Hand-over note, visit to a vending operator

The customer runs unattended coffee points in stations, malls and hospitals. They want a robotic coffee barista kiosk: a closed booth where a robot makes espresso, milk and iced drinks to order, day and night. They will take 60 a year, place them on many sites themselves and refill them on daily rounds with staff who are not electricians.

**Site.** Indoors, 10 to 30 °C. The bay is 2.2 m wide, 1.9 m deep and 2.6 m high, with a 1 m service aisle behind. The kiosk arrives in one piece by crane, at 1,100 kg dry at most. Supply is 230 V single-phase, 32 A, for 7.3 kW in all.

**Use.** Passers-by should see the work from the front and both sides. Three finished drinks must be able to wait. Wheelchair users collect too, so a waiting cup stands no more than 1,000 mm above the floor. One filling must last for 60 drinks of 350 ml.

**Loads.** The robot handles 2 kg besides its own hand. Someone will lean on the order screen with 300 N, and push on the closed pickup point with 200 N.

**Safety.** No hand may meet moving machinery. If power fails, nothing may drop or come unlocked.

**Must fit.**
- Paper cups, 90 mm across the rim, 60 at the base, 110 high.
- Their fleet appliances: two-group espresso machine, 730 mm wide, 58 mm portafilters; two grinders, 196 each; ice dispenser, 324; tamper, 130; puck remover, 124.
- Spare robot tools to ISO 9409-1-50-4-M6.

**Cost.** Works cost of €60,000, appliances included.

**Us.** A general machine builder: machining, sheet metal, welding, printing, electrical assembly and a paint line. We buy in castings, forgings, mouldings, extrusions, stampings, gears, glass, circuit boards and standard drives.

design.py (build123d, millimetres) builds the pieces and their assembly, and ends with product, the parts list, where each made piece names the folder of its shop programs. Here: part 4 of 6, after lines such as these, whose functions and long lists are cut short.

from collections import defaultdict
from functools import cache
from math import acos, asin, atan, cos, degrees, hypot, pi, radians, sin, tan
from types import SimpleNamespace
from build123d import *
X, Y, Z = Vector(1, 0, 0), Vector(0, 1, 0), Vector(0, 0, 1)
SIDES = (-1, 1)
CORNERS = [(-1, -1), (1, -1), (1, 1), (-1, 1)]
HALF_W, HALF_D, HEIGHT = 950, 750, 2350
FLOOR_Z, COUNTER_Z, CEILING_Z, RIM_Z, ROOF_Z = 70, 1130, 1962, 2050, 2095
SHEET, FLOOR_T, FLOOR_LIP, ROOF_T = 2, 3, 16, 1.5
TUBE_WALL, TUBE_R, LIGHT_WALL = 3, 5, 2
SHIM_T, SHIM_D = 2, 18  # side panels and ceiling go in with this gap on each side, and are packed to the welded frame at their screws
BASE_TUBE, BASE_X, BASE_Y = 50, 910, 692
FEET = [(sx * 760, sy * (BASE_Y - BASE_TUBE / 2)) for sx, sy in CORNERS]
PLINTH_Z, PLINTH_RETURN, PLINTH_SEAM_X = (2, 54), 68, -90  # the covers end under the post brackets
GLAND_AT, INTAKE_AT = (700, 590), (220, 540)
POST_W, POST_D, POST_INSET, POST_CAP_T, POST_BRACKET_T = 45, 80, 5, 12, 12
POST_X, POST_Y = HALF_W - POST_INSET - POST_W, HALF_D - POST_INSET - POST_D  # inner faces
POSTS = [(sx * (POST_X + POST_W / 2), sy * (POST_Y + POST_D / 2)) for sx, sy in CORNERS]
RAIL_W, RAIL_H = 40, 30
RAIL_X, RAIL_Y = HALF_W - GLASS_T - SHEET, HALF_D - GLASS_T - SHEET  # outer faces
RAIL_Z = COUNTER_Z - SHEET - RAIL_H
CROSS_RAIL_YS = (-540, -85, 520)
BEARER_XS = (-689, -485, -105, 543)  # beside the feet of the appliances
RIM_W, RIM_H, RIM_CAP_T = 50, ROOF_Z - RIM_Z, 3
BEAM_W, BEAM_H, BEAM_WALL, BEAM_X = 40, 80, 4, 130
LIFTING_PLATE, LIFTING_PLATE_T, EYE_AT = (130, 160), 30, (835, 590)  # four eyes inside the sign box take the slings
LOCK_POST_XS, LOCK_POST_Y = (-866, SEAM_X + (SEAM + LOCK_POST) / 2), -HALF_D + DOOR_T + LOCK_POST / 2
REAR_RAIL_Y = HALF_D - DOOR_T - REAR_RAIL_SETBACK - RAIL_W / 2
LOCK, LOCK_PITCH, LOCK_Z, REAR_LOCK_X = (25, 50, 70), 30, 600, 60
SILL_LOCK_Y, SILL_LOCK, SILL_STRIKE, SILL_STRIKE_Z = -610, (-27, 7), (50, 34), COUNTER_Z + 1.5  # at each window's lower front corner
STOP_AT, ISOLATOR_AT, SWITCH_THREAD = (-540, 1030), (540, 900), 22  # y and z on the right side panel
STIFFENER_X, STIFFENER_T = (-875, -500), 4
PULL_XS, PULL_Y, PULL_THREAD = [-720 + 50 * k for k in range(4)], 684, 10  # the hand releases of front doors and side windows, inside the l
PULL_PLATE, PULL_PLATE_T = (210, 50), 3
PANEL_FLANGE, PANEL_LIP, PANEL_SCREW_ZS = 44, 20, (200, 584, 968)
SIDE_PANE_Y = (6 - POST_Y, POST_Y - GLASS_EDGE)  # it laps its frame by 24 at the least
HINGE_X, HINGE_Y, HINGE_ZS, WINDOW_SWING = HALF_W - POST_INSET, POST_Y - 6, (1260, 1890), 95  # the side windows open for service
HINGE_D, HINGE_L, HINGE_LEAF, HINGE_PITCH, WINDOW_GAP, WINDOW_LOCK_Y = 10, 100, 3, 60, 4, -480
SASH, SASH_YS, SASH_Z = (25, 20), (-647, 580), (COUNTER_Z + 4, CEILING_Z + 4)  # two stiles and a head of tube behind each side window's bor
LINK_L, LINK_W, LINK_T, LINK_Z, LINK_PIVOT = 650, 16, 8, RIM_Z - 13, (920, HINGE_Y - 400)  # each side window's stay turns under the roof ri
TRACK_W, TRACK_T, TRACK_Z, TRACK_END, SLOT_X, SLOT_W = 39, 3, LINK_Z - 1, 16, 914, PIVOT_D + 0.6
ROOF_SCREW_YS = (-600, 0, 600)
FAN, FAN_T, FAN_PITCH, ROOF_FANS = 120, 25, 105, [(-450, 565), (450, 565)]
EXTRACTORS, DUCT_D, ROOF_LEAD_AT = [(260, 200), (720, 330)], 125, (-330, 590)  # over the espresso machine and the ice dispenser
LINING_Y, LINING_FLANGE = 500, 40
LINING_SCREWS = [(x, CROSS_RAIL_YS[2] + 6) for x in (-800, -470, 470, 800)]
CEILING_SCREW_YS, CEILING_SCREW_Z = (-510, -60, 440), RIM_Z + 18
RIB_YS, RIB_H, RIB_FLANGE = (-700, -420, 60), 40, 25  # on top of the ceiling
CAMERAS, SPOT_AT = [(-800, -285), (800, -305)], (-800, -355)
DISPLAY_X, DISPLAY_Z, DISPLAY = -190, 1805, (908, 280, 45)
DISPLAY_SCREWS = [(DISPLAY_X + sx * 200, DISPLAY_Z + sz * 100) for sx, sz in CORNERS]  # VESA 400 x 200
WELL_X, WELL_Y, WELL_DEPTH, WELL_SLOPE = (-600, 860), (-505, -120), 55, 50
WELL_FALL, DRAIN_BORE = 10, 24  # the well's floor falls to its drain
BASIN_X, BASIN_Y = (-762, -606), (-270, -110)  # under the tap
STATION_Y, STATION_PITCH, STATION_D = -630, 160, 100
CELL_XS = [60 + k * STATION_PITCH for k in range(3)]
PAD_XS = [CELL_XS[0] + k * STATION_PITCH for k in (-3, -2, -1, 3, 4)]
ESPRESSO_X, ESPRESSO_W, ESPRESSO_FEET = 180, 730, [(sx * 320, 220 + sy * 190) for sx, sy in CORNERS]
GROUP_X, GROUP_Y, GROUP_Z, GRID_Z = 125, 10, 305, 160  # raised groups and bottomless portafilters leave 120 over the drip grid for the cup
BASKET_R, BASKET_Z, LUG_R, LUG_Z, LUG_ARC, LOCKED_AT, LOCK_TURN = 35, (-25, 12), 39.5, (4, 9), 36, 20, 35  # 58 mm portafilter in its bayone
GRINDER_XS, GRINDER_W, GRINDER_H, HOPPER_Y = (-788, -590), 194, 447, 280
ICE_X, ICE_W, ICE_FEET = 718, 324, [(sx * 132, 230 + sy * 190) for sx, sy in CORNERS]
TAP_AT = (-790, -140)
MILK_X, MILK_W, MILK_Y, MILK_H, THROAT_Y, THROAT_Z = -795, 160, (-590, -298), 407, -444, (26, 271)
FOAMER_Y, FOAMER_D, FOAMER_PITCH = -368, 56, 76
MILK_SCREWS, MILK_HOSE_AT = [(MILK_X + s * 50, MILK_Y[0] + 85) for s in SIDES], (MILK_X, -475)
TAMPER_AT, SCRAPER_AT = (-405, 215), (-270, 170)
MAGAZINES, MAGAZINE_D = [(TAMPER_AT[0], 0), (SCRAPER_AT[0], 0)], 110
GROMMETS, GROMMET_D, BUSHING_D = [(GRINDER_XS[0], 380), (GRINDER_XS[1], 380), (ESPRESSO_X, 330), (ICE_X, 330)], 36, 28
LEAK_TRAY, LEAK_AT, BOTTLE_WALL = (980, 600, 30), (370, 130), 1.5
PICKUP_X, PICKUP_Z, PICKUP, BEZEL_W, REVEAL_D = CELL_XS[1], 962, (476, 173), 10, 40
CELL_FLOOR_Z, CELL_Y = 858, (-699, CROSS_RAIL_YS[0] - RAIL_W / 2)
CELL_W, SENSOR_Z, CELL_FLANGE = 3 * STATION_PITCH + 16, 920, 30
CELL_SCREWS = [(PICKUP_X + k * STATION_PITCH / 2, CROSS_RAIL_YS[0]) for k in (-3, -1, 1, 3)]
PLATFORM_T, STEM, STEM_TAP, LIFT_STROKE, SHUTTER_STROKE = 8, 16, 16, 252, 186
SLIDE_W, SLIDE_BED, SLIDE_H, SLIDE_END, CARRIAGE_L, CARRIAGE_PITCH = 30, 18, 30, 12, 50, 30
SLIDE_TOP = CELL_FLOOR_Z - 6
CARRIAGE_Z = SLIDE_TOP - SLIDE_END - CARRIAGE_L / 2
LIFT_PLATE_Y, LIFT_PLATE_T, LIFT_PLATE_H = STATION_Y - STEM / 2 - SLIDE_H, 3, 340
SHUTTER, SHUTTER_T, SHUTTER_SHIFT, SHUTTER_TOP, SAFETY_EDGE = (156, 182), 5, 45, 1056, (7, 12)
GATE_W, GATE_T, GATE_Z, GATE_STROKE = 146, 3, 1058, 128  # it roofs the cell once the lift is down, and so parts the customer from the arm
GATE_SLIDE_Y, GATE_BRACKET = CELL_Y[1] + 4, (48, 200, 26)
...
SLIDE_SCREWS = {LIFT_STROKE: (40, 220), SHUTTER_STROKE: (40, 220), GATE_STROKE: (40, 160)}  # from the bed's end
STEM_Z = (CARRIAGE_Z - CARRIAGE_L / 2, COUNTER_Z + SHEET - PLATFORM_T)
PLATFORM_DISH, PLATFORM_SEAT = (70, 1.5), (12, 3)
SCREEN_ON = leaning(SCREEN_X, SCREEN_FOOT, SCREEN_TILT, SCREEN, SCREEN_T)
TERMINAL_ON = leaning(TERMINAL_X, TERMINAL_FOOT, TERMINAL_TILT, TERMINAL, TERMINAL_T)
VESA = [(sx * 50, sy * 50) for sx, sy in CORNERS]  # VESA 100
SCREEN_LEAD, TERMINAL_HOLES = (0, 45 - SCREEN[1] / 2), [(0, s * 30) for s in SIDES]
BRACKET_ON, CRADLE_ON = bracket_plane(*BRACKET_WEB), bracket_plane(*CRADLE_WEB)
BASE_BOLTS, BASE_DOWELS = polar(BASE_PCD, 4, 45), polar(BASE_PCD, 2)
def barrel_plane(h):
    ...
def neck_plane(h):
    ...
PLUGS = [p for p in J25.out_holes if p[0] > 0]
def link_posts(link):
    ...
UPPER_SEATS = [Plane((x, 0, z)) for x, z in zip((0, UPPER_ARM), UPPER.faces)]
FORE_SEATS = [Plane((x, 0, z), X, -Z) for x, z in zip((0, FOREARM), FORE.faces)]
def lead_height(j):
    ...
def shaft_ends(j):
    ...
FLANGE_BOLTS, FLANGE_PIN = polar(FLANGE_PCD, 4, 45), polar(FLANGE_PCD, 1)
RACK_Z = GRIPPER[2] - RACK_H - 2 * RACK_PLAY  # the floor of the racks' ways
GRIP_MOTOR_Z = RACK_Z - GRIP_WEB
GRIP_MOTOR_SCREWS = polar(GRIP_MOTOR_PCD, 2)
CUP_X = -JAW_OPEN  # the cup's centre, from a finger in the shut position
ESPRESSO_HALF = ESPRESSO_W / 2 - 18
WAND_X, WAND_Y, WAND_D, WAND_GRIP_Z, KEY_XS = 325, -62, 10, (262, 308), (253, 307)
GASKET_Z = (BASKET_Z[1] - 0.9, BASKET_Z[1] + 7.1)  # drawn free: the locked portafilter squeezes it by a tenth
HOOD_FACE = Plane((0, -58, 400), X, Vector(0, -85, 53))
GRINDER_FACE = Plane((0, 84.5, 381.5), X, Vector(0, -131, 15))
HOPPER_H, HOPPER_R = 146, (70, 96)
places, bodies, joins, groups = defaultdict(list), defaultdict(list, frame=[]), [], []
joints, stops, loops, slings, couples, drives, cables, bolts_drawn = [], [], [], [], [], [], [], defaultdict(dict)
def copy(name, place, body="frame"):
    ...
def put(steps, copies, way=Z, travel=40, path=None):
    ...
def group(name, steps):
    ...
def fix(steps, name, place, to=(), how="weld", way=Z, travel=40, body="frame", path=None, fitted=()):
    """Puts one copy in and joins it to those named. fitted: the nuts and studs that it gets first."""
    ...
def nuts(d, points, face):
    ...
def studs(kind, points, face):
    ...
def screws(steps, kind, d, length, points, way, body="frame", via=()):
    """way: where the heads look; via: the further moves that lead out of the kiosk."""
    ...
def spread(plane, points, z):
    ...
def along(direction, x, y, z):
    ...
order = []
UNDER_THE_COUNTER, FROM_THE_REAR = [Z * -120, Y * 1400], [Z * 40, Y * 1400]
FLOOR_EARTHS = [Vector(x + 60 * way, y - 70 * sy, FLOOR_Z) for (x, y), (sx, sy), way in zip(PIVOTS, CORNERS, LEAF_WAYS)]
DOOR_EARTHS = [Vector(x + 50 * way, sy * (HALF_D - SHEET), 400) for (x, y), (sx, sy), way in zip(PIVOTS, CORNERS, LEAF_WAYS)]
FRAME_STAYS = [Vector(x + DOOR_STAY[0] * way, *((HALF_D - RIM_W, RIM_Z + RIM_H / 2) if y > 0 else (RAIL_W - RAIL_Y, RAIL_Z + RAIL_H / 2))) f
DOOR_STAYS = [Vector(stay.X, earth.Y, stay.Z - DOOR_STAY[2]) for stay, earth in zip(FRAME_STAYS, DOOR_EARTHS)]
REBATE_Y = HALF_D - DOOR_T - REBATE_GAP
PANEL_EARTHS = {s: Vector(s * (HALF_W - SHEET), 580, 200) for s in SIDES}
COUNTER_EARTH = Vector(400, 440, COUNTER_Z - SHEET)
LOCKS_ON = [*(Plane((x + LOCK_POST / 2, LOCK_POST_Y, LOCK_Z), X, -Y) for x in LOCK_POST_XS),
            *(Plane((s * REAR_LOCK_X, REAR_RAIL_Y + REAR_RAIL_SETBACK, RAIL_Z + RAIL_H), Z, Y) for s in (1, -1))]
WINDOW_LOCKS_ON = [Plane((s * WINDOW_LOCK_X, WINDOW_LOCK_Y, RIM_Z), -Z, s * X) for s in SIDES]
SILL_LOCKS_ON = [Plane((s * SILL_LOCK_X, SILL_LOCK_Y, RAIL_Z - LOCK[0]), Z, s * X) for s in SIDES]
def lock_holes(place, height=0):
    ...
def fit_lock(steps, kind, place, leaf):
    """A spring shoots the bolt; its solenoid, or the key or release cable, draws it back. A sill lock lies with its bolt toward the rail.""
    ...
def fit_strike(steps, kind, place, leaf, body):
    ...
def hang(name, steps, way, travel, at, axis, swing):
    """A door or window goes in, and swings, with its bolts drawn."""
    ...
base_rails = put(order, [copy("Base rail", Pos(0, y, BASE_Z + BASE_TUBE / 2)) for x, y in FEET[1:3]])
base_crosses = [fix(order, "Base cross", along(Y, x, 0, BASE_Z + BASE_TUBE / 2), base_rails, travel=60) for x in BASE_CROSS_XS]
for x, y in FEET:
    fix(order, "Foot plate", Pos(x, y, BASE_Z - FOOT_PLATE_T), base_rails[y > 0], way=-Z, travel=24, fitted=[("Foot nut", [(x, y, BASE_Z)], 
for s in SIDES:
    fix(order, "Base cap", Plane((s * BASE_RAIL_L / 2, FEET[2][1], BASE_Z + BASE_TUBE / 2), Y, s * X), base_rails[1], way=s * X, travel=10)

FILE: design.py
post_brackets = [fix(order, "Post bracket", Plane((sx * BASE_X, sy * BASE_Y, FLOOR_Z - FLOOR_T - POST_BRACKET_T * (sx == sy)), sx * X, Z * (sx * sy)),
                     [base_rails[sy > 0], base_crosses[2 + 2 * sx]]) for sx, sy in CORNERS]
for sx, sy in CORNERS[:2]:
    side = -sx * sy
    place = Plane((sx * (BASE_X + SHEET - plinth_length(side) / 2), sy * (BASE_Y + SHEET), mid(PLINTH_Z)), sx * X, -sy * Y)
    fix(order, "Long plinth cover" if side > 0 else "Short plinth cover", place, base_rails[0], way=-Y, travel=80)
floors = {s: fix(order, ("Left floor pan", "Right floor pan")[s > 0], FLOOR_ON[s], [*base_rails, base_crosses[2 + 2 * s], *(post_brackets[::3], post_brackets[1:3])[s > 0]],
                 fitted=[nuts(6, level([p for p in PIVOTS if p[0] * s > 0], FLOOR_Z), Z), studs("Earth", [p for p in FLOOR_EARTHS if p.X * s > 0], Z),
                         *[nuts(4, level(moved(FAN_HOLES, INTAKE_AT), FLOOR_Z), Z)] * (s > 0)]) for s in SIDES}
posts = [fix(order, ("Front post", "Rear post")[sy > 0], Plane((x, y, FLOOR_Z + POST_L / 2), Z, -sy * Y), floors[sx],
             fitted=[nuts(d, [(x, sy * POST_Y, z) for z in zs], -sy * Y) for d, zs in [(6, PANEL_SCREW_ZS)] + [(5, HINGE_SCREW_ZS)] * (sy > 0)]) for (x, y), (sx, sy) in zip(POSTS, CORNERS)]
for at, post in zip(POSTS, posts):
    fix(order, "Post cap", Pos(*at, FLOOR_Z + POST_L), post)
lock_posts = [fix(order, "Lock post", Plane((x, LOCK_POST_Y, mid((FLOOR_Z, RAIL_Z))), Z, X), floors[-1], fitted=[nuts(4, lock_holes(lock), X)]) for x, lock in zip(LOCK_POST_XS, LOCKS_ON)]
RAIL_MID = RAIL_Z + RAIL_H / 2
front_rail = fix(order, "Front rail", Pos(0, RAIL_W / 2 - RAIL_Y, RAIL_MID), [*posts[:2], *lock_posts], way=-Y, travel=90,
                 fitted=[nuts(6, level(PIVOTS[:2], RAIL_Z), -Z), nuts(5, level(HANGER_SCREWS, RAIL_Z), -Z), studs("Stay", FRAME_STAYS[:2], Y)])
rear_rail = fix(order, "Rear rail", Pos(0, REAR_RAIL_Y, RAIL_MID), posts[2:], way=Y, travel=90, fitted=[nuts(4, lock_holes(lock), Z) for lock in LOCKS_ON[2:]])
PULLS_ON = [Plane((x, PULL_Y, RAIL_Z - PULL_PLATE[1] / 2), -X, Y) for x in PULL_XS]
fix(order, "Release plate", Plane((mid(PULL_XS[::3]), PULL_Y, RAIL_Z - PULL_PLATE[1] / 2), X, -Y), rear_rail, way=-Z)
fix(order, "Door rebate", Plane((0, REBATE_Y, FLOOR_Z), X, -Y), list(floors.values()))
side_rails = [fix(order, "Side rail", along(Y, s * (RAIL_X - RAIL_W / 2), 0, RAIL_MID), ends, way=s * X, travel=60, fitted=[nuts(4, lock_holes(lock, LOCK[0]), -Z)])
              for s, ends, lock in zip(SIDES, (posts[::3], posts[1:3]), SILL_LOCKS_ON)]
cross_rails = [fix(order, name, Pos(0, y, RAIL_MID), side_rails, fitted=fitted) for name, y, fitted in
               zip(("Cell rail", "Cross rail", "Lining rail"), CROSS_RAIL_YS, ([nuts(5, level(CELL_SCREWS, RAIL_Z), -Z)], (), [nuts(5, level(LINING_SCREWS, RAIL_Z + RAIL_H), Z)]))]
for x in BEARER_XS:
    fix(order, "Counter bearer", along(Y, x, mid(CROSS_RAIL_YS[1:]), RAIL_MID), cross_rails[1:])
FRONT_WINDOW_ON = Plane((0, -RAIL_Y, 0), X, -Y)
front_frame = fix(order, "Front window frame", FRONT_WINDOW_ON, [front_rail, *posts[:2]], way=-Y, travel=12)
put(order, [copy("Levelling foot", Pos(*at, 0)) for at in FEET], -Z, 50)
put(order, [copy("Release pull", place) for place in PULLS_ON], Y, 80)
put(order, [copy("Pull nut", place.offset(-PULL_PLATE_T - 5)) for place in PULLS_ON], path=[Y * -40, Z * 900])

# ---- Under the counter
fix(order, "Leak tray", Pos(*LEAK_AT, FLOOR_Z), floors[1], "rests", path=FROM_THE_REAR)
fix(order, "Fan", Pos(*INTAKE_AT, FLOOR_Z))
screws(order, "Cap screw", 4, 35, level(moved(FAN_HOLES, INTAKE_AT), FLOOR_Z + FAN_T), Z)
fix(order, "Mains gland", Pos(*GLAND_AT, FLOOR_Z))
fix(order, "Gland nut", Pos(*GLAND_AT, FLOOR_Z - FLOOR_T - 6), way=-Z, travel=12)
FRIDGE_AT, WATER_ATS, WASTE_AT, WATER_PUMP_AT, SYRUP_PUMP_AT = (-560, -380), [(40, 250), (330, 250)], (690, 60), (200, -50), (-680, 330)
WASTE_TANK, LEAK_SENSOR_AT = (280, 280, 380), (480, -120)
LEVEL_SWITCH_ON = Plane((WASTE_AT[0], WASTE_AT[1] + WASTE_TANK[1] / 2 - 3, FLOOR_Z + SHEET + WASTE_TANK[2]), -Y, Z)
SYRUP_ATS = [(SYRUP_PUMP_AT[0] + 90 * (k - 1.5), 170) for k in range(4)]
fix(order, "Milk refrigerator", Pos(*FRIDGE_AT, FLOOR_Z), floors[-1], "rests", path=FROM_THE_REAR)
fix(order, "Grounds bin", Pos(SCRAPER_AT[0], SCRAPER_AT[1], FLOOR_Z), floors[-1], "rests", path=FROM_THE_REAR)
for at in SYRUP_ATS:
    bottle = fix(order, "Syrup bottle", Pos(*at, FLOOR_Z), floors[-1], "rests", path=FROM_THE_REAR)
    fix(order, "Strainer", Pos(*at, FLOOR_Z + BOTTLE_WALL), bottle, "rests", travel=2000)
fix(order, "Syrup pump", Pos(*SYRUP_PUMP_AT, FLOOR_Z), floors[-1], "rests", path=FROM_THE_REAR)
for name, at in [("Water pump", WATER_PUMP_AT), ("Leak sensor", LEAK_SENSOR_AT), ("Waste tank", WASTE_AT), *(("Water bottle", at) for at in WATER_ATS)]:
    fix(order, name, Pos(*at, FLOOR_Z + SHEET), "Leak tray-1", "rests", path=FROM_THE_REAR)
fix(order, "Level switch", LEVEL_SWITCH_ON, "Waste tank-1", "rests", path=[Z * 110, Y * 1400])
for k, at in enumerate(WATER_ATS, 1):
    fix(order, "Strainer", Pos(*at, FLOOR_Z + SHEET + BOTTLE_WALL), f"Water bottle-{k}", "rests", travel=2000)

# ---- Counter, lining and electrical bay
steps = []
counter = fix(steps, "Counter", Pos(0, 0, COUNTER_Z - SHEET), fitted=[studs("Earth", [COUNTER_EARTH], -Z)])
WELL_AT, BASIN_AT = (Vector(mid(xs), mid(ys), COUNTER_Z - SHEET - WELL_DEPTH) for xs, ys in ((WELL_X, WELL_Y), (BASIN_X, BASIN_Y)))
WELL_ON = Plane(Pos(WELL_AT) * Rot(0, degrees(atan(WELL_FALL / span(WELL_X))), 0))
DRAINS_ON = (Plane(WELL_ON.location * Pos(*WELL_DRAIN)), Plane(BASIN_AT))
wells = [fix(steps, name, place, counter, way=-Z) for name, place in (("Drip well", WELL_ON), ("Rinse basin", Pos(BASIN_AT)))]
for x in PAD_XS:
    fix(steps, "Cup pad", Pos(x, STATION_Y, COUNTER_Z), counter, "glue")
for place, well in zip(DRAINS_ON, wells):
    fix(steps, "Drain", place, well, way=-Z)
for at in GROMMETS:
    fix(steps, "Grommet", Pos(*at, COUNTER_Z), counter, "snap", travel=8)
fix(steps, "Cable bush", Pos(*MILK_HOSE_AT, COUNTER_Z), counter, "snap", travel=8)
put(order, group("counter", steps), Z, 1050)
joins.extend([counter, rail, "glue"] for rail in (front_rail, *side_rails, *cross_rails[:2]))

steps = []
lining = fix(steps, "Lining", LINING_ON)
fix(steps, "Menu display", Plane((DISPLAY_X, LINING_Y, DISPLAY_Z), X, -Y), way=-Y)
screws(steps, "Button screw", 6, 10, [(x, LINING_Y + SHEET, z) for x, z in DISPLAY_SCREWS], Y)
aside, INTO_THE_BOX = [], BOX_D + 10
plate = fix(aside, "Electrical plate", PLATE_ON, fitted=[nuts(4, [Vector(p) - Y for p in DIN_SCREWS], Y), ("Spacer", SPACERS, Y, "press", -1), studs("Earth", [EARTH_STUD], Y)])
for x, y, z in LID_SCREWS:
    out = X if x > 0 else -X
    fix(aside, "Lid lug", Plane(Vector(x, y, z) + out * (LID_LUG / 2 - 11), out, -Y), plate, way=Y, fitted=[nuts(5, [(x, y, z)], Y)])
for place in ENTRIES_ON:
    fix(aside, "Cable entry", place, plate, "snap", place.z_dir, 8)
fix(aside, "Mains gland", BOX_GLAND_ON, way=-Z)
fix(aside, "Gland nut", BOX_GLAND_ON.offset(-SHEET - 6), path=[Z * 20, Y * 100])
put(steps, group("switch box", aside), Y, 50)
fix(steps, "Cable bush", Plane(Vector(DISPLAY_LEAD) + Y * (PLATE_Y + SHEET - LINING_Y), z_dir=Y), plate, "snap", Y, INTO_THE_BOX)
DIN_ON = [Plane((0, PLATE_Y + SHEET, z), -X, Y) for z in DIN_ZS]
rails = put(steps, [copy("DIN rail", place) for place in DIN_ON], Y, INTO_THE_BOX)
screws(steps, "Button screw", 4, 12, DIN_SCREWS, Y)
SWITCHGEAR = {"Residual current device": (36, 85, 70), "Breaker": (18, 85, 70), "Terminal block": (90, 60, 45), "Serial server": (150, 100, 60),
              "Supply 48 V": (125, 125, 129), "Supply 24 V": (86, 125, 129), "Battery unit": (90, 125, 120), "Contactor": (45, 80, 95), "Safety relay": (90, 100, 115),
              "DC breaker": (18, 85, 70), "Shunt regulator": (40, 100, 90), "Arm controller": (160, 130, 110), "Computer": (180, 130, 60), "Router": (84, 100, 40),
              "Mains contactor": (45, 85, 90), "Arm protector": (36, 100, 100), "Logic protector": (18, 90, 80)}  # width, height, depth
ROWS = (["Terminal block", "Residual current device", *["Breaker"] * 3, *["Mains contactor"] * 2, *["Breaker"] * 4, "Serial server"],
        ["Supply 48 V", "DC breaker", "Contactor", "Contactor", "Shunt regulator", "Safety relay", "Supply 24 V", *["DC breaker"] * 3, "Battery unit"],  # the battery stands clear of the warm supplies
        ["Logic protector", "Arm protector", "Arm controller", "Computer", "Router"])
for row, place, rail, gap in zip(ROWS, DIN_ON, rails, (12, 16, 50)):
    x = -370
    for name in row:
        fix(steps, name, place.location * Pos(x + SWITCHGEAR[name][0] / 2, 0, 0), rail, "snap", way=Y, travel=INTO_THE_BOX)
        x += SWITCHGEAR[name][0] + gap
KIOSK_BOARD_ON = Plane((KIOSK_BOARD_AT[0], PLATE_Y + SHEET + SPACER_H, KIOSK_BOARD_AT[1]), -X, Y)
fix(steps, "Kiosk board", KIOSK_BOARD_ON, way=Y, travel=INTO_THE_BOX)
screws(steps, "Cap screw", 3, 6, spread(KIOSK_BOARD_ON, KIOSK_BOARD_HOLES, BOARD_T), Y)
put(order, group("lining", steps), Z, 950)
for points, z in ((LINING_SCREWS[::3], COUNTER_Z + SHEET), (LINING_SCREWS[1:3], COUNTER_Z + 2 * SHEET)):
    screws(order, "Button screw", 5, 16, level(points, z), Z)

# ---- Pickup cells: TIG-welded, with a lift, a gate and a shutter in each
steps = []
cell = fix(steps, "Cell tray", CELL_ON)
for k in range(4):
    x = PICKUP_X + (k - 1.5) * STATION_PITCH
    divider = fix(steps, "Divider", Plane((x - SHEET / 2, CELL_Y[0] + SHEET, CELL_FLOOR_Z), Y, X), cell, path=[Z * 20, Y * -150])
    fix(steps, "Shutter jamb", Plane((x, CELL_Y[0] + SHEET, JAMB_Z[0]), X, -Y), [divider, cell], way=-Y, travel=10)
fix(steps, "Lift plate", LIFT_PLATE_ON, cell, way=-Z)
for k, x in enumerate(CELL_XS, 1):
    fix(steps, "Cup sensor", Plane((x, CELL_Y[1], SENSOR_Z), z_dir=Y), way=Y, travel=12)
    fix(steps, "Sensor nut", Plane((x, CELL_Y[1] - SHEET, SENSOR_Z), z_dir=-Y), way=-Y, travel=150)
    fix(steps, "Stem collar", Pos(x, STATION_Y, CELL_FLOOR_Z), cell)
    fix(steps, "Drain", Pos(CELL_DRAINS[k - 1]), cell, way=-Z)
    fix(steps, "Gate bracket", Plane((x, CELL_Y[1] + GATE_BRACKET[1] / 2, GATE_Z - SLIDE_H), -X, -Z), cell, way=Y)
    for name, stroke, place, plate_t in (("lift", LIFT_STROKE, Plane((x, LIFT_PLATE_Y, SLIDE_TOP)), LIFT_PLATE_T), ("gate", GATE_STROKE, Plane((x, GATE_SLIDE_Y, GATE_Z - SLIDE_H), X, -Y), SHEET),
                                         ("shutter", SHUTTER_STROKE, Plane((x + SHUTTER_SHIFT, LIFT_PLATE_Y - LIFT_PLATE_T, SLIDE_TOP), -X, Z), LIFT_PLATE_T)):
        body, way, gate = f"{name} {k}", place.y_dir, name == "gate"
        seat = place.offset(CARRIAGE_Z - SLIDE_TOP - stroke * gate)
        bed, carriage = put(steps, [copy(f"{name.title()} slide", place), copy(f"{name.title()} carriage", seat, body)], path=[way * 5, Y * 300] if gate else [way * 130])
        screws(steps, "Button screw", 4, 10, [place.from_local_coords((0, -plate_t, -drop)) for drop in SLIDE_SCREWS[stroke]], -way)
        joints.append({"name": body, "type": "slide", "on": "frame", "moves": body, "at": seat.origin, "axis": -Y if gate else -Z, "range": [0, stroke], **({"after": {f"lift {k}": LIFT_STROKE}} if gate else {})})
        stops.extend({"joint": body, "at": end, "between": [carriage, bed]} for end in (0, stroke))
        drives.append({"joint": body, "by": [bed, carriage], "rated": 50, "peak": 70, "speed": 200, "brake": True})
    fix(steps, "Gate", Pos(x, GATE_Y, GATE_Z), way=Y, body=f"gate {k}")
    screws(steps, "Button screw", 4, 10, [(x, GATE_Y + s * CARRIAGE_PITCH / 2, GATE_Z + GATE_T) for s in SIDES], Z, f"gate {k}")
    bolts = [CARRIAGE_Z + s * CARRIAGE_PITCH / 2 for s in SIDES]
    fix(steps, "Stem", Pos(x, STATION_Y, STEM_Z[0]), body=f"lift {k}", travel=90)
    screws(steps, "Cap screw", 4, 25, [(x, STATION_Y + STEM / 2, z) for z in bolts], Y, f"lift {k}")
    SHUTTER_Y = LIFT_PLATE_Y - LIFT_PLATE_T - SLIDE_H
    shutter = fix(steps, "Shutter", Plane((x + SHUTTER_SHIFT, SHUTTER_Y, CARRIAGE_Z), X, -Y), way=-Y, body=f"shutter {k}")
    fix(steps, "Safety edge", Pos(x, SHUTTER_Y - SHUTTER_T / 2, SHUTTER_TOP - SAFETY_EDGE[1]), shutter, "glue", -Y, 20, f"shutter {k}")
    screws(steps, "Button screw", 4, 12, [(x + SHUTTER_SHIFT, SHUTTER_Y - SHUTTER_T, z) for z in bolts], -Y, f"shutter {k}")
put(order, group("cells", steps), path=[[0, 0, -45], [0, -500, 0]])
screws(order, "Button screw", 5, 16, level(CELL_SCREWS, RAIL_Z - SHEET), -Z, via=[Z * -110, Y * 1400])
screws(order, "Button screw", 5, 16, level(HANGER_SCREWS, RAIL_Z - SHEET), -Z, via=[Y * -300])
for k, x in enumerate(CELL_XS, 1):
    fix(order, "Platform", Pos(x, STATION_Y, STEM_Z[1]), body=f"lift {k}")
    screws(order, "Button screw", 6, 12, [(x, STATION_Y, STEM_Z[1] + PLATFORM_SEAT[1])], Z, f"lift {k}")

# ---- Appliances, lowered in before the roof goes on
ON_COUNTER, LOWERED = Pos(0, 0, COUNTER_Z), 950
at = ON_COUNTER * Pos(ESPRESSO_X, 0)
PORTAFILTERS = [at * Pos(s * GROUP_X, GROUP_Y, GROUP_Z) * Rot(0, 0, LOCKED_AT) for s in SIDES]
put(order, [copy("Espresso body", at), copy("Espresso plinth", at), *(copy("Espresso side", at * Pos(x, 0)) for x in (-ESPRESSO_W / 2, ESPRESSO_HALF)),
            *(copy("Espresso lever", at * HOOD_FACE.location * Pos(s * 300, 26)) for s in SIDES),
            *(copy("Espresso keys", at * Plane((s * x, -55, 386), X, (0, -28, -6)).location) for s in SIDES for x in KEY_XS),
            *(copy("Wand grip", at * Pos(s * WAND_X, WAND_Y, WAND_GRIP_Z[0])) for s in SIDES),
            copy("Espresso gauge", at * Plane((-238, 104, 231), X, -Y).location), copy("Espresso switch", at * Plane((-165, 110, 222), X, -Y).location),
            *(copy("Group gasket", place * Pos(0, 0, GASKET_Z[0])) for place in PORTAFILTERS)], Z, LOWERED)
for k, place in enumerate(PORTAFILTERS, 1):  # the arm turns it back to the notches, and carries it to puck remover, tap, grinder and tamper
    name = f"portafilter {k}"
    basket, handle = put(order, [copy("Portafilter", place, name), copy("Portafilter handle", place, name)], path=[Z * -20, Y * -250])
    order[-1]["turn"] = {"at": place.position, "axis": Z, "angle": -LOCK_TURN}
    joints.append({"name": name, "type": "hinge", "on": "frame", "moves": name, "at": place.position, "axis": Z, "range": [-LOCK_TURN, 0], "holds_by": [f"Group gasket-{k}", basket]})
    stops.extend({"joint": name, "at": end, "between": [basket, "Espresso body-1"]} for end in (-LOCK_TURN, 0))
for x in GRINDER_XS:
    at = ON_COUNTER * Pos(x, 0)
    put(order, [copy("Grinder body", at), copy("Grinder screen", at * GRINDER_FACE.location), copy("Grinder spout", at * Pos(0, 120, 316)),
                copy("Hopper", at * Pos(0, HOPPER_Y, GRINDER_H)), copy("Hopper lid", at * Pos(0, HOPPER_Y, GRINDER_H + HOPPER_H))], path=[Z * 10, Y * -50, Z * LOWERED])
for name, at in (("Ice dispenser", (ICE_X, 0)), ("Tamper", TAMPER_AT)):
    fix(order, name, ON_COUNTER * Pos(*at), travel=LOWERED)
at = ON_COUNTER * Pos(*SCRAPER_AT)
scraper = put(order, [copy("Puck remover", at), copy("Puck blade", at, "puck blade")], Z, LOWERED)
joints.append({"name": "puck blade", "type": "hinge", "on": "frame", "moves": "puck blade", "at": at.position + Z * 140, "axis": Z})
drives.append({"joint": "puck blade", "by": scraper, "rated": 1, "peak": 2, "speed": 720})
screws(order, "Cap screw", 6, 12, level([p for points in HOLD_DOWN.values() for p in points], COUNTER_Z - SHEET), -Z, via=UNDER_THE_COUNTER)
for at in MAGAZINES:
    magazine = fix(order, "Magazine", ON_COUNTER * Pos(*at), counter, "rests", travel=LOWERED + 560)
    fix(order, "Cup stack", ON_COUNTER * Pos(*at, -500), magazine, "rests", travel=LOWERED + 500)
at = ON_COUNTER * Pos(*TAP_AT) * Rot(0, 0, -25)
put(order, [copy("Tap base", at), copy("Tap spout", at)], Z, 60)
fix(order, "Tap nut", Pos(*TAP_AT, COUNTER_Z - SHEET - 6), path=UNDER_THE_COUNTER)
TAP_VALVE_AT = Vector(*TAP_AT, COUNTER_Z - 12)
fix(order, "Tap valve", Pos(TAP_VALVE_AT), path=UNDER_THE_COUNTER)

steps = []
cheek = fix(steps, "Milk cheek", Plane((MILK_X - MILK_W / 2, 0, COUNTER_Z), Y, X))
strips = [fix(steps, "Milk hood", MILK_BACK_ON, cheek, way=X, travel=10, fitted=[nuts(4, level(MILK_SCREWS, COUNTER_Z), -Z)])]
strips.append(fix(steps, "Milk throat", MILK_THROAT_ON, cheek, way=X, travel=170, fitted=[nuts(4, level(FOAMER_SCREWS, COUNTER_Z + THROAT_Z[1]), -Z)]))
HATCH_ON = Plane((MILK_X + MILK_W / 2, 0, COUNTER_Z), Y, X)
fix(steps, "Hatch cheek", HATCH_ON.offset(-SHEET), strips, way=X, travel=15, fitted=[nuts(4, spread(HATCH_ON, HATCH_HOLES, 0), X)])
fix(steps, "Milk foamer", Pos(MILK_X, FOAMER_Y, COUNTER_Z + THROAT_Z[1]), path=[[0, 0, -80], [0, 150, 0]])
screws(steps, "Button screw", 4, 12, level(FOAMER_SCREWS, COUNTER_Z + THROAT_Z[1] - 3), -Z)
fix(steps, "Milk hatch", HATCH_ON, way=X)  # hoses and leads are plugged into the foamer through it, and unplugged before the foamer comes out
screws(steps, "Button screw", 4, 12, spread(HATCH_ON, HATCH_HOLES, SHEET), X)
put(order, group("milk station", steps), Z, LOWERED)
screws(order, "Button screw", 4, 12, level(MILK_SCREWS, COUNTER_Z - SHEET), -Z, via=UNDER_THE_COUNTER)
DRIP_CUP_AT = Vector(MILK_X, FOAMER_Y, COUNTER_Z + THROAT_Z[0])
fix(order, "Drip cup", Pos(DRIP_CUP_AT), strips[1], "rests", path=[Z * 80, X * 200])

# ---- Roof frame with pedestal and ceiling
steps, RIM_MID = [], RIM_Z + RIM_H / 2
rim_sides = [fix(steps, "Rim side", along(s * Y, s * RIM_X, 0, RIM_MID), travel=60,
                 fitted=[nuts(5, [(s * RIM_X, y, ROOF_Z) for y in ROOF_SCREW_YS], Z), nuts(5, [(s * (HALF_W - RIM_W), y, CEILING_SCREW_Z) for y in CEILING_SCREW_YS], -s * X),
                         nuts(4, lock_holes(lock), -Z)]) for s, lock in zip(SIDES, WINDOW_LOCKS_ON)]
rim_rails = [fix(steps, "Front rim", Pos(0, -RIM_Y, RIM_MID), rim_sides, travel=60),
             fix(steps, "Rear rim", Pos(0, RIM_Y, RIM_MID), rim_sides, travel=60, fitted=[nuts(6, level(PIVOTS[2:], RIM_Z), -Z), studs("Stay", FRAME_STAYS[2:], -Y)])]
fix(steps, "Door rebate", Plane((0, REBATE_Y, RIM_Z), -X, -Y), rim_rails[1], way=-Z)
for sx, sy in CORNERS:
    fix(steps, "Rim cap", Plane((sx * RIM_X, sy * (HALF_D - RIM_CAP_T), RIM_MID), X, sy * Y), rim_sides[sx > 0], way=sy * Y, travel=10)
    fix(steps, "Lifting plate", Plane((sx * EYE_AT[0], sy * EYE_AT[1], ROOF_Z - LIFTING_PLATE_T * (sx == sy)), sx * X, Z * (sx * sy)), [rim_sides[sx > 0], rim_rails[sy > 0]])
beams = [fix(steps, "Arm beam", along(Y, s * BEAM_X, 0, ROOF_Z - BEAM_H / 2), rim_rails, travel=90) for s in SIDES]
fix(steps, "Arm plate", Pos(0, ARM_Y, MOUNT_FACE_Z + PEDESTAL_H), beams, way=-Z)
PEDESTAL_ON = Plane((0, ARM_Y, MOUNT_FACE_Z))
pedestal = fix(steps, "Pedestal", PEDESTAL_ON, way=-Z)
screws(steps, "Cap screw", 10, 25, spread(PEDESTAL_ON, PEDESTAL_BOLTS, PEDESTAL_H - PEDESTAL_FLANGE_T), -Z)
for p in spread(PEDESTAL_ON, BASE_DOWELS, -6):
    fix(steps, "Base dowel", Pos(p), pedestal, "press", way=-Z, travel=14)
WINDOWS = ("left window", "right window")
window_locks = [fit_lock(steps, "Window", place, name) for place, name in zip(WINDOW_LOCKS_ON, WINDOWS)]
aside = []
ceiling = fix(aside, "Ceiling", Pos(0, 0, CEILING_Z), fitted=[nuts(4, level(LINING_SCREWS, CEILING_Z), -Z)])
for y in RIB_YS:
    fix(aside, "Ceiling rib", Plane((0, y, CEILING_Z + SHEET + RIB_H / 2), -X, Y), ceiling, travel=130)
for at in EXTRACTORS:
    fix(aside, "Duct", Pos(*at, CEILING_Z + SHEET), ceiling, "glue")  # bedded in sealant
put(steps, group("ceiling", aside), -Z, 300)
for s in SIDES:
    put(steps, [copy("Shim", Plane((s * (HALF_W - RIM_W), y, CEILING_SCREW_Z), z_dir=-s * X)) for y in CEILING_SCREW_YS], Z, 60)
    screws(steps, "Button screw", 5, 16, [(s * (HALF_W - RIM_W - SHIM_T - SHEET), y, CEILING_SCREW_Z) for y in CEILING_SCREW_YS], -s * X, via=[X * (-s * 40), Z * 200])
put(steps, [*(copy("Dome camera", Pos(*at, CEILING_Z)) for at in CAMERAS), copy("Spot lamp", Pos(*SPOT_AT, CEILING_Z))], -Z)
screws(steps, "Button screw", 4, 8, level(CEILING_UNIT_SCREWS, CEILING_Z + SHEET), Z)
put(order, group("roof", steps), Z, 320)
screws(order, "Cap screw", 10, 16, level(POSTS, RIM_Z + TUBE_WALL), Z)
for points, z in ((LINING_SCREWS[::3], CEILING_Z - SHEET), (LINING_SCREWS[1:3], CEILING_Z - 2 * SHEET)):
    screws(order, "Button screw", 4, 16, level(points, z), -Z)
fix(order, "Box lid", LID_ON, path=[Y * (LID_LIP + 1), Z * 40, Y * 300], fitted=[studs("Earth", [LID_EARTH], -Y)])
screws(order, "Button screw", 5, 16, [Vector(p) + Y * LID_T for p in LID_SCREWS], Y)


# ---- The arm, from the base outward. Its screws are class 12.9 and go in with thread locker; "glue" is retaining compound.
# Brake, bearings and reducer come off cold: the brake disc floats on its hexagon, and the encoder rings and the wave generator, which goes on at the bench, sit in the
# removable grade (6 N/mm2), so that a puller on the shaft's end draws them off

def carried(plane, inner):
    return Plane(plane.location * inner.location)


def lead(d, *points, finish="black rubber"):
    """A cable through (body, plane, point, direction) places."""
    cables.append({"d": d, "finish": finish, "through": [[body, plane.from_local_coords(p), plane.from_local_coords(way) - plane.origin] for body, plane, p, way in points]})

def joint_unit(steps, name, j, fixed, turned, housing, link, travel, speed, reverse=False):
    """Builds a joint into its housing. fixed and turned are the seats on housing and link."""
    n, rotor, rear, front, deep = j.size, f"{name} rotor", fixed.z_dir, -fixed.z_dir, 130
    lifted = lambda z: fixed.offset(z)
    outer, inner = put(steps, [copy(f"Output bearing {n} outer ring", fixed, housing), copy(f"Output bearing {n} inner ring", turned, link)], front, 10)
    for x, y in j.dowel:  # two dowels on each face share the torque with the screws
        fix(steps, "Joint dowel", carried(turned, Plane((x, y, j.ring_w - DOWEL_L / 2))), inner, "press", rear, deep, link)
    spline, flex = put(steps, [copy(f"Circular spline {n}", fixed, housing), copy(f"Flexspline {n}", turned, link)], rear, deep)
    screws(steps, "Cap screw", 2.5, 20, spread(turned, j.keepers, KEEPER_SINK), front, link)  # they keep the flexspline on its pilot while the link is off
    fix(steps, "Stack pin", carried(fixed, Plane((*j.stack_pin[0], (j.spline + j.motor - STACK_PIN_L) / 2))), spline, "press", rear, deep, housing)

    aside = []
    shaft = fix(aside, f"Rotor shaft {n}", fixed, body=rotor)
    magnet = fix(aside, f"Rotor {n}", fixed, shaft, "glue", rear, 60, rotor)
    for z, way in ((j.bearing_1, front), (j.bearing_2, rear)):
        rings = put(aside, [copy("Rotor bearing inner ring", lifted(z), rotor), copy("Rotor bearing outer ring", lifted(z), housing)], way, 30)
        joins.append([rings[0], shaft, "press"])
        if way is front:
            fix(aside, f"Shield {n}", fixed, rings[1], "press", front, 30, housing)
    fix(aside, "Tube bush", lifted(shaft_ends(j)[1] - BUSH_L), shaft, "press", rear, 10, rotor)
    wave = fix(aside, f"Wave generator {n}", fixed, shaft, "glue", front, 30, rotor)
    put(steps, group(rotor, aside), rear, deep)

    aside = []
    case = fix(aside, f"Motor housing {n}", fixed, body=housing)
    fix(aside, "Wave washer", lifted(j.bearing_2 + BEARING_W), way=front, travel=50, body=housing)
    stator = fix(aside, f"Stator {n}", fixed, case, "glue", front, 50, housing)
    fix(aside, "Long lead bush" if j is J14 else "Lead bush", carried(fixed, Plane((0, j.motor_d / 2 - j.lead_bush, lead_height(j)), z_dir=Y)), case, "press", fixed.y_dir, 9, housing)
    put(steps, group(f"{name} stator", aside), rear, deep)
    screws(steps, "Cap screw", *j.ring_screw, spread(fixed, j.ring_holes, RING_FRONT), front, housing)

    brake, disc = put(steps, [copy(f"Brake {n}", lifted(j.brake), housing), copy(f"Brake disc {n}", lifted(j.brake), rotor)], rear, 80)
    screws(steps, "Cap screw", 2.5, 12, spread(fixed, j.brake_holes, j.brake + BRAKE_FOOT), rear, housing)
    fix(steps, "Motor encoder ring", lifted(j.carrier), shaft, "glue", rear, 70, rotor)
    tube_copy = fix(steps, f"Cable tube {n}", turned, inner, "glue", front, j.board + 5, link)
    fix(steps, "Output encoder ring", turned.offset(j.carrier + 3.5), tube_copy, "glue", rear, 70, link)
    for x, y in j.dowel:
        fix(steps, "Joint dowel", carried(turned, Plane((x, y, -DOWEL_L / 2))), inner, "press", front, 8, link)
    fix(steps, "Board carrier", lifted(j.carrier), way=rear, travel=70, body=housing)
    fix(steps, "Drive board", lifted(j.board), way=rear, travel=70, body=housing)
    screws(steps, "Cap screw", 2.5, 12, spread(fixed, BOARD_HOLES, j.board + BOARD_T), rear, housing)

    joints.append({"name": name, "type": "hinge", "on": link if reverse else housing, "moves": housing if reverse else link, "at": fixed.origin, "axis": front, "range": travel})
    joints.append({"name": rotor, "type": "hinge", "on": housing, "moves": rotor, "at": lifted(j.stator).origin, "axis": front})
    couples.append({"follows": rotor, "drive": name, "ratio": RATIO if reverse else -RATIO, "between": [wave, flex], "unit": True})
    drives.append({"joint": name, "by": [stator, magnet], "rated": j.rated, "peak": j.peak, "speed": speed, "brake": True})
    out, z = j.motor_d / 2 + 4, lead_height(j)
    rim, top = max(out, DRIVE_D / 2 + 1.2), j.board + BOARD_T
    lead(2, *((housing, fixed, p, way) for p, way in (((0, j.lead_at[1] - 1, j.stator + j.stator_l), (0, 0.3, 1)), ((0, j.stator_d / 2, z), Y), ((0, out - 4, z), Y), ((0, out, z + 6), Z), ((0, rim, j.board - 2), Z), ((0, rim - 6, j.board + 4), -Y),
                                                      ((0, PLUG_R - 3, j.board + 4), -Y))))
    lead(1, *((housing, fixed, p, way) for p, way in (((0, -j.motor_d / 2, j.brake + 5), -Y), ((0, -rim, j.carrier), Z), ((0, -rim, top), Z), ((*BRAKE_PLUG, top + 1), -Z))))


def next_link(steps, name, place, seats, body):
    """A link with its seals pressed in, ready to go on."""
    aside = []
    link = fix(aside, name, place, body=body)
    for j, seat in seats:
        fix(aside, f"Output seal {j.size}", seat.offset(j.skirt - SEAL_W), link, "press", seat.z_dir, 8, body)
    put(steps, group(body, aside), -seats[0][1].z_dir, 20)
    output_screws(steps, *seats[0], body)
    return link


def output_screws(steps, j, seat, body):
    screws(steps, "Cap screw", *j.out_screw, spread(seat, j.out_holes, -j.plate), -seat.z_dir, body)


def with_gasket(steps, name, place, way, travel, body):
    aside = []
    fix(aside, f"{name} gasket", place, fix(aside, name, place, body=body), "glue", -way, travel, body)
    put(steps, group(f"sealed {body}", aside), way, travel)


def close_corner(steps, name, place, h, body):
    plane = carried(place, barrel_plane(h))
    with_gasket(steps, name, place, plane.z_dir, 70, body)
    screws(steps, "Cap screw", 3, 10, spread(plane, CAP_POSTS, h.j.board + CAP_FLOOR), plane.z_dir, body)


def close_link(steps, name, place, link, body):
    with_gasket(steps, name, place, -place.z_dir, 40, body)
    screws(steps, "Cap screw", 4, 12, spread(place, link_posts(link), -4), -place.z_dir, body)


def lean(angle):
    """Down, and toward the forearm's side by the angle."""
    return Vector(0, -sin(radians(angle)), -cos(radians(angle)))


BASE_ON = Plane((0, ARM_Y, MOUNT_FACE_Z - BASE_H))
SHOULDER_ON = Plane((0, ARM_Y, MOUNT_FACE_Z - BASE_TO_SHOULDER)).rotated((0, 0, -TURN))
UPPER_ON = carried(SHOULDER_ON, Plane((UPPER.rim, 0, 0), -Z, -X))
FORE_ON = carried(SHOULDER_ON, Plane((FORE.rim, 0, -UPPER_ARM), lean(ELBOW_FOLD), X))
WRIST_1_ON = carried(SHOULDER_ON, Plane(Vector(FORE.rim + FORE.faces[1] + WRIST.neck, 0, -UPPER_ARM) + lean(ELBOW_FOLD) * FOREARM, lean(WRIST_LEAN), -X))
WRIST_2_ON = carried(WRIST_1_ON, Plane((WRIST.front + WRIST.neck, 0, 0), (0, sin(radians(WRIST_TURN)), cos(radians(WRIST_TURN))), -X))
FIXED = [BASE_ON, carried(SHOULDER_ON, barrel_plane(SHOULDER)), *(carried(FORE_ON, seat) for seat in FORE_SEATS), *(carried(p, barrel_plane(WRIST)) for p in (WRIST_1_ON, WRIST_2_ON))]
FLANGE_ON = Plane(FIXED[5].location * Rot(0, 0, 90 + TOOL_ROLL))
TURNED = [carried(SHOULDER_ON, neck_plane(SHOULDER)), *(carried(UPPER_ON, seat) for seat in UPPER_SEATS), *(carried(p, neck_plane(WRIST)) for p in (WRIST_1_ON, WRIST_2_ON)), FLANGE_ON]
GRIPPER_ON = Plane(FLANGE_ON.offset(-FLANGE_T).origin, FLANGE_ON.x_dir, -FLANGE_ON.z_dir)

# The ranges are the arm's own; in the kiosk, the controller's safety-rated zones and force limits keep it off the glass, the ceiling and the appliances
arm = []
fix(arm, "Base", BASE_ON)
joint_unit(arm, "J1", J25, FIXED[0], TURNED[0], "frame", "shoulder", [-180 - TURN, 180 - TURN], 120)
shoulder = next_link(arm, "Shoulder", SHOULDER_ON, [(J25, TURNED[0])], "shoulder")
for x, y in PLUGS:
    fix(arm, "Blanking plug", SHOULDER_ON.location * Pos(x, y, -(J25.barrel**2 / 4 - y * y) ** 0.5 - 1), shoulder, "press", -Z, 10, "shoulder")
joint_unit(arm, "J2", J25, FIXED[1], TURNED[1], "shoulder", "upper arm", [-135, 135], 120)
close_corner(arm, "Shoulder cap", SHOULDER_ON, SHOULDER, "shoulder")
next_link(arm, "Upper arm", UPPER_ON, [(J25, TURNED[1]), (J20, TURNED[2])], "upper arm")
steps = []
fix(steps, "Forearm", FORE_ON, body="forearm")
joint_unit(steps, "J3", J20, FIXED[2], TURNED[2], "forearm", "upper arm", [ELBOW_FOLD - 155, ELBOW_FOLD + 155], 150, reverse=True)
joint_unit(steps, "J4", J14, FIXED[3], TURNED[3], "forearm", "wrist 1", [-180, 180], 180)
close_link(steps, "Forearm cover", FORE_ON, FORE, "forearm")
put(arm, group("forearm", steps), FIXED[2].z_dir, 20)
output_screws(arm, J20, TURNED[2], "upper arm")
close_link(arm, "Upper arm cover", UPPER_ON, UPPER, "upper arm")
for k, place, body, driven, travel in ((4, WRIST_1_ON, "wrist 1", "wrist 2", [-180, 180]), (5, WRIST_2_ON, "wrist 2", "tool", [-360, 360])):
    next_link(arm, "Wrist housing", place, [(J14, TURNED[k - 1])], body)
    joint_unit(arm, f"J{k + 1}", J14, FIXED[k], TURNED[k], body, driven, travel, 180)
    close_corner(arm, "Wrist cap", place, WRIST, body)
tool_flange = next_link(arm, "Tool flange", FLANGE_ON, [(J14, FLANGE_ON)], "tool")

OUT = GRIPPER_ON.z_dir
fix(arm, "Tool dowel", carried(GRIPPER_ON, Plane((*FLANGE_PIN[0], -7))), tool_flange, "press", OUT, 14, "tool")
steps = []
coupling = fix(steps, "Gripper coupling", GRIPPER_ON, body="tool")
fix(steps, "Tool socket", GRIPPER_ON, coupling, "press", -OUT, 12, "tool")
for x, y in COUPLING_DOWELS:
    fix(steps, "Joint dowel", carried(GRIPPER_ON, Plane((x, y, COUPLING_H - DOWEL_L / 2))), coupling, "press", OUT, 8, "tool")
put(arm, group("coupling", steps), OUT, 15)
screws(arm, "Cap screw", 6, 20, spread(GRIPPER_ON, FLANGE_BOLTS, GRIPPER_FOOT), OUT, "tool")
gripper = steps = []
fix(steps, "Gripper body", GRIPPER_ON, body="tool")
grip_motor, grip_shaft = put(steps, [copy("Gripper motor", GRIPPER_ON.offset(GRIP_MOTOR_Z), "tool"), copy("Gripper motor shaft", GRIPPER_ON.offset(GRIP_MOTOR_Z - 10).location * Rot(0, 0, 90), "pinion")], -OUT, 100)
screws(steps, "Cap screw", 2.5, 10, spread(GRIPPER_ON, GRIP_MOTOR_SCREWS, RACK_Z), OUT, "tool")
pinion = fix(steps, "Pinion", GRIPPER_ON.offset(RACK_Z + 0.5).location * Rot(0, 0, 90), grip_shaft, "glue", OUT, 12, "pinion")
JAWS = [Plane(GRIPPER_ON.location * Rot(0, 0, turn) * Pos(JAW_OPEN, 0, RACK_Z + RACK_PLAY)) for turn in (0, 180)]
racks = [fix(gripper, "Rack", place, way=OUT, travel=12, body=f"jaw {k}") for k, place in enumerate(JAWS, 1)]
gripper_cover = fix(gripper, "Gripper cover", GRIPPER_ON.offset(GRIPPER[2]), way=OUT, travel=10, body="tool")
screws(gripper, "Button screw", 3, 10, spread(GRIPPER_ON, GRIPPER_COVER_SCREWS, GRIPPER[2] + GRIPPER_COVER_T), OUT, "tool")
put(gripper, [copy("Slot cover", place.offset(RACK_H + GRIPPER_COVER_T + 2 * RACK_PLAY), f"jaw {k}") for k, place in enumerate(JAWS, 1)], OUT, 10)
GRIP_TURN = degrees(1 / PINION_R)  # degrees of the pinion for each mm of a jaw
joints.append({"name": "grip", "type": "hinge", "on": "tool", "moves": "pinion", "at": GRIPPER_ON.offset(GRIP_MOTOR_Z).origin, "axis": OUT,
               "range": [(JAW_OPEN - JAW_STROKE) * GRIP_TURN, JAW_OPEN * GRIP_TURN]})
drives.append({"joint": "grip", "by": [grip_motor, grip_shaft], "rated": 1.5, "peak": 3, "speed": 200, "brake": True})
for k, (place, rack) in enumerate(zip(JAWS, racks), 1):
    jaw, top, steps = f"jaw {k}", place.offset(RACK_H), []
    finger = fix(steps, "Finger", top, body=jaw)
    for z in GRIP_PIN_ZS:
        fix(steps, "Grip pin", carried(top, Plane((FINGER_ROOT[1] - GRIP_PIN_L, 0, z), Y, X)), finger, "press", place.x_dir, 20, jaw)
    fix(steps, "Finger pad", carried(top, Plane((CUP_X, 0, CUP_Z), X, -Y)).location * Rot(0, 0, -PAD_ARC), finger, "glue", -place.x_dir, 20, jaw)
    put(gripper, group(jaw, steps), OUT, 20)
    screws(gripper, "Cap screw", 3, 25, spread(top, [(x, mid(FOOT_Y)) for x in FINGER_SCREW_XS], FOOT_H), OUT, jaw)
    joints.append({"name": jaw, "type": "slide", "on": "tool", "moves": jaw, "at": place.origin, "axis": place.x_dir, "range": [-JAW_OPEN, JAW_STROKE - JAW_OPEN]})
    stops.extend({"joint": jaw, "at": end, "between": [finger, gripper_cover]} for end in joints[-1]["range"])
    couples.append({"follows": jaw, "drive": "grip", "ratio": -1 / GRIP_TURN, "between": [rack, pinion]})
put(arm, group("gripper", gripper), OUT, 20)
screws(arm, "Cap screw", 4, 80, spread(GRIPPER_ON, GRIPPER_BOLTS, GRIPPER[2] + GRIPPER_COVER_T), OUT, "tool")
TOOL_POINT = JAWS[0].from_local_coords((CUP_X, 0, RACK_H + CUP_Z))

put(order, group("arm", arm), path=[[0, 0, -12], [0, -900, 0]])
for s in SIDES:
    screws(order, "Cap screw", 8, 25, spread(BASE_ON, [p for p in BASE_BOLTS if p[0] * s > 0], BASE_H - BASE_FLANGE_T), -Z, via=[Z * -60, X * (s * 1100)])

# ---- Glass, panels, doors and corner covers
fix(order, "Front pane", FRONT_WINDOW_ON.offset(SHEET), front_frame, "glue", -Y, 12)
for s, name, lock in zip(SIDES, WINDOWS, window_locks):
    fit_lock(order, "Sill", SILL_LOCKS_ON[s > 0], name)
    place, steps = Plane((s * RAIL_X, 0, 0), s * Y, s * X), []
    frame = fix(steps, f"{name.capitalize()} frame", place, body=name)
    stiles = [fix(steps, "Sash stile", Plane((s * (RAIL_X - SASH[0] / 2), y, mid(SASH_Z)), Z, Y), frame, way=-s * X, body=name) for y in SASH_YS]
    fix(steps, "Sash head", Plane((s * (RAIL_X - SASH[1] / 2), mid(SASH_YS), SASH_Z[1] + SASH[0] / 2), Y, X), [frame, *stiles], way=-s * X, body=name)
    track = fix(steps, "Stay track", Plane((s * (RAIL_X - TRACK_W / 2), mid(SLOT_Y), TRACK_Z), s * Y, -Z), frame, way=-s * X, body=name)
    fit_strike(steps, "Window", WINDOW_LOCKS_ON[s > 0], frame, name)
    fix(steps, "Sill strike", Plane((s * SILL_LOCK_X, SILL_LOCK_Y, SILL_STRIKE_Z), -s * Y, Z), frame, way=-s * X, body=name)
    for z in HINGE_ZS:
        at = Plane((s * HINGE_X, HINGE_Y, z), s * X, s * Z)
        base, leaf = put(steps, [copy("Hinge base", at), copy("Hinge leaf", at, name)], Y, 50)
        joins.append([leaf, frame, "weld"])
    fix(steps, "Side pane", Pos(0, mid(SIDE_PANE_Y)) * place.offset(SHEET).location, frame, "glue", s * X, 12, name)
    stay, pivot, pin = f"{name} stay", Vector(s * LINK_PIVOT[0], LINK_PIVOT[1], LINK_Z), Vector(s * SLOT_X, slider_y(0), LINK_Z)
    fix(steps, "Window stay", Plane(pivot, pin - pivot, Z), body=stay)
    fix(steps, "Stay spacer", Pos(pivot + Z * LINK_T), body=stay)
    slider = fix(steps, "Pivot screw", Plane(pin, z_dir=-Z), body=stay, path=[Z * -25, X * (-s * 60)])
    hang(name, steps, s * X, 60, at.origin, s * Z, WINDOW_SWING)
    screws(order, "Button screw", 5, 16, [(s * POSTS[2][0], POST_Y - HINGE_LEAF, z) for z in HINGE_SCREW_ZS], -Y, via=[X * (-s * 130), Y * 200])
    stops.append({"joint": name, "at": 0, "between": [frame, lock]})
    fix(order, "Pivot screw", Plane(pivot + Z * LINK_T), body=stay, travel=70)
    joints.append({"name": stay, "type": "hinge", "on": "frame", "moves": stay, "at": pivot, "axis": Z})
    loops.append({"between": [name, stay], "type": "slot", "at": pin, "axis": Z, "along": Y})
    stops.append({"joint": name, "at": WINDOW_SWING, "between": [slider, track]})
    fix(order, ("Side panel", "Right side panel")[s > 0], PANEL_ON[s], way=s * X, travel=60, fitted=[studs("Earth", [PANEL_EARTHS[s]], -s * X)])
STOP_ON, ISOLATOR_ON = (Plane((HALF_W, *at), Y, X) for at in (STOP_AT, ISOLATOR_AT))
fix(order, "Stop button", STOP_ON, way=X, travel=50)
fix(order, "Panel nut", STOP_ON.offset(-SHEET - 6), path=[X * -60, Y * -400])
fix(order, "Isolator", ISOLATOR_ON, path=[X * -100, Y * 400])
fix(order, "Isolator handle", ISOLATOR_ON, way=X)
for (x, y), (sx, sy) in zip(POSTS, CORNERS):
    put(order, [copy("Shim", Plane((x, sy * POST_Y, z), z_dir=-sy * Y)) for z in PANEL_SCREW_ZS], path=[X * (-sx * 130), Y * (sy * 200)])
    screws(order, "Button screw", 6, 16, [(x, sy * (POST_Y - SHIM_T - SHEET), z) for z in PANEL_SCREW_ZS], -sy * Y, via=[X * (-sx * 130), Y * (sy * 200)])
locks = [fit_lock(order, "Door" if "rear" in name else "Front", place, name) for place, name in zip(LOCKS_ON, ("left door", "right door", "right rear door", "left rear door"))]
door_studs = [[studs("Earth", [earth], -sy * Y), studs("Stay", [stay], -sy * Y)] for earth, stay, (sx, sy) in zip(DOOR_EARTHS, DOOR_STAYS, CORNERS)]

left, body = [], "left door"
left_door = fix(left, "Left door", DOOR_ON[-1], body=body, fitted=door_studs[0])
for x in MOUNT_SCREWS:
    fix(left, "Cable bush", Plane((x, SHEET - HALF_D, MOUNT_Z), z_dir=Y), left_door, "snap", Y, 8, body)
for p in PRINTER_STUDS:
    fix(left, "Stud", Plane(p, z_dir=Y), left_door, "press", -Y, 14, body)
fix(left, "Receipt printer", Plane((SLOT_AT[0], SHEET - HALF_D, PRINTER_STUDS[0][2]), -X, Y), way=Y, body=body)
put(left, [copy("Nut M4", Plane(Vector(p) + Y * (SHEET + 3), z_dir=Y), body) for p in PRINTER_STUDS], Y, 10)
steps = []

mount = fix(steps, "Mount plate", Plane((SCREEN_X, -HALF_D, MOUNT_Z), X, -Y), body=body, fitted=[nuts(5, [Vector(p) - Y * SHEET for p in MOUNT_SCREWS[SCREEN_X]], Y)])
channel = fix(steps, "Screen bracket", BRACKET_ON, mount, way=-Y, body=body)
case = fix(steps, "Screen case", SCREEN_ON, channel, way=SCREEN_ON.z_dir, body=body)
screen = fix(steps, "Touchscreen", SCREEN_ON.offset(SHEET), way=SCREEN_ON.z_dir, body=body)
screws(steps, "Button screw", 4, 8, spread(SCREEN_ON, VESA, 0), -SCREEN_ON.z_dir, body)
fix(steps, "Screen bezel", SCREEN_ON.offset(SCREEN_T - SHEET), screen, "glue", SCREEN_ON.z_dir, 10, body)
put(left, group("screen", steps), -Y)
steps = []
mount = fix(steps, "Mount plate", Plane((TERMINAL_X, -HALF_D, MOUNT_Z), X, -Y), body=body, fitted=[nuts(5, [Vector(p) - Y * SHEET for p in MOUNT_SCREWS[TERMINAL_X]], Y)])
fix(steps, "Terminal cradle", CRADLE_ON, mount, way=-Y, body=body)
put(steps, [copy("Card terminal", TERMINAL_ON, body), copy("Keypad", carried(TERMINAL_ON, Plane((0, -22, TERMINAL_T))), body)], TERMINAL_ON.z_dir)
screws(steps, "Button screw", 4, 8, spread(TERMINAL_ON, TERMINAL_HOLES, -SHEET), -TERMINAL_ON.z_dir, body)
put(left, group("terminal", steps), -Y)
fix(left, "Door stiffener", Plane((mid(STIFFENER_X), SHEET + STIFFENER_T - HALF_D, MOUNT_Z), X, -Y), way=Y, body=body)
screws(left, "Button screw", 5, 16, [Vector(p) + Y * STIFFENER_T for points in MOUNT_SCREWS.values() for p in points], Y, body)

right, steps, body = [], [], "right door"
right_door = fix(right, "Right door", DOOR_ON[1], body=body, fitted=door_studs[1])
bezel = fix(steps, "Pickup bezel", Plane((PICKUP_X, -HALF_D, PICKUP_Z), X, -Y), body=body)
fix(steps, "Pickup reveal", Plane((PICKUP_X, REVEAL_D - HALF_D, PICKUP_Z), X, -Y), bezel, way=Y, body=body)
put(right, group("pickup surround", steps), -Y, 50)
joins.append([bezel, right_door, "glue"])

# Every door and window stays bolted without power. A key opens the rear doors; inside the left one, four pulls draw the other six bolts by cable
DOORS = (("left door", left, left_door, 1), ("right door", right, right_door, 1), ("right rear door", [], None, -1), ("left rear door", [], None, 1))
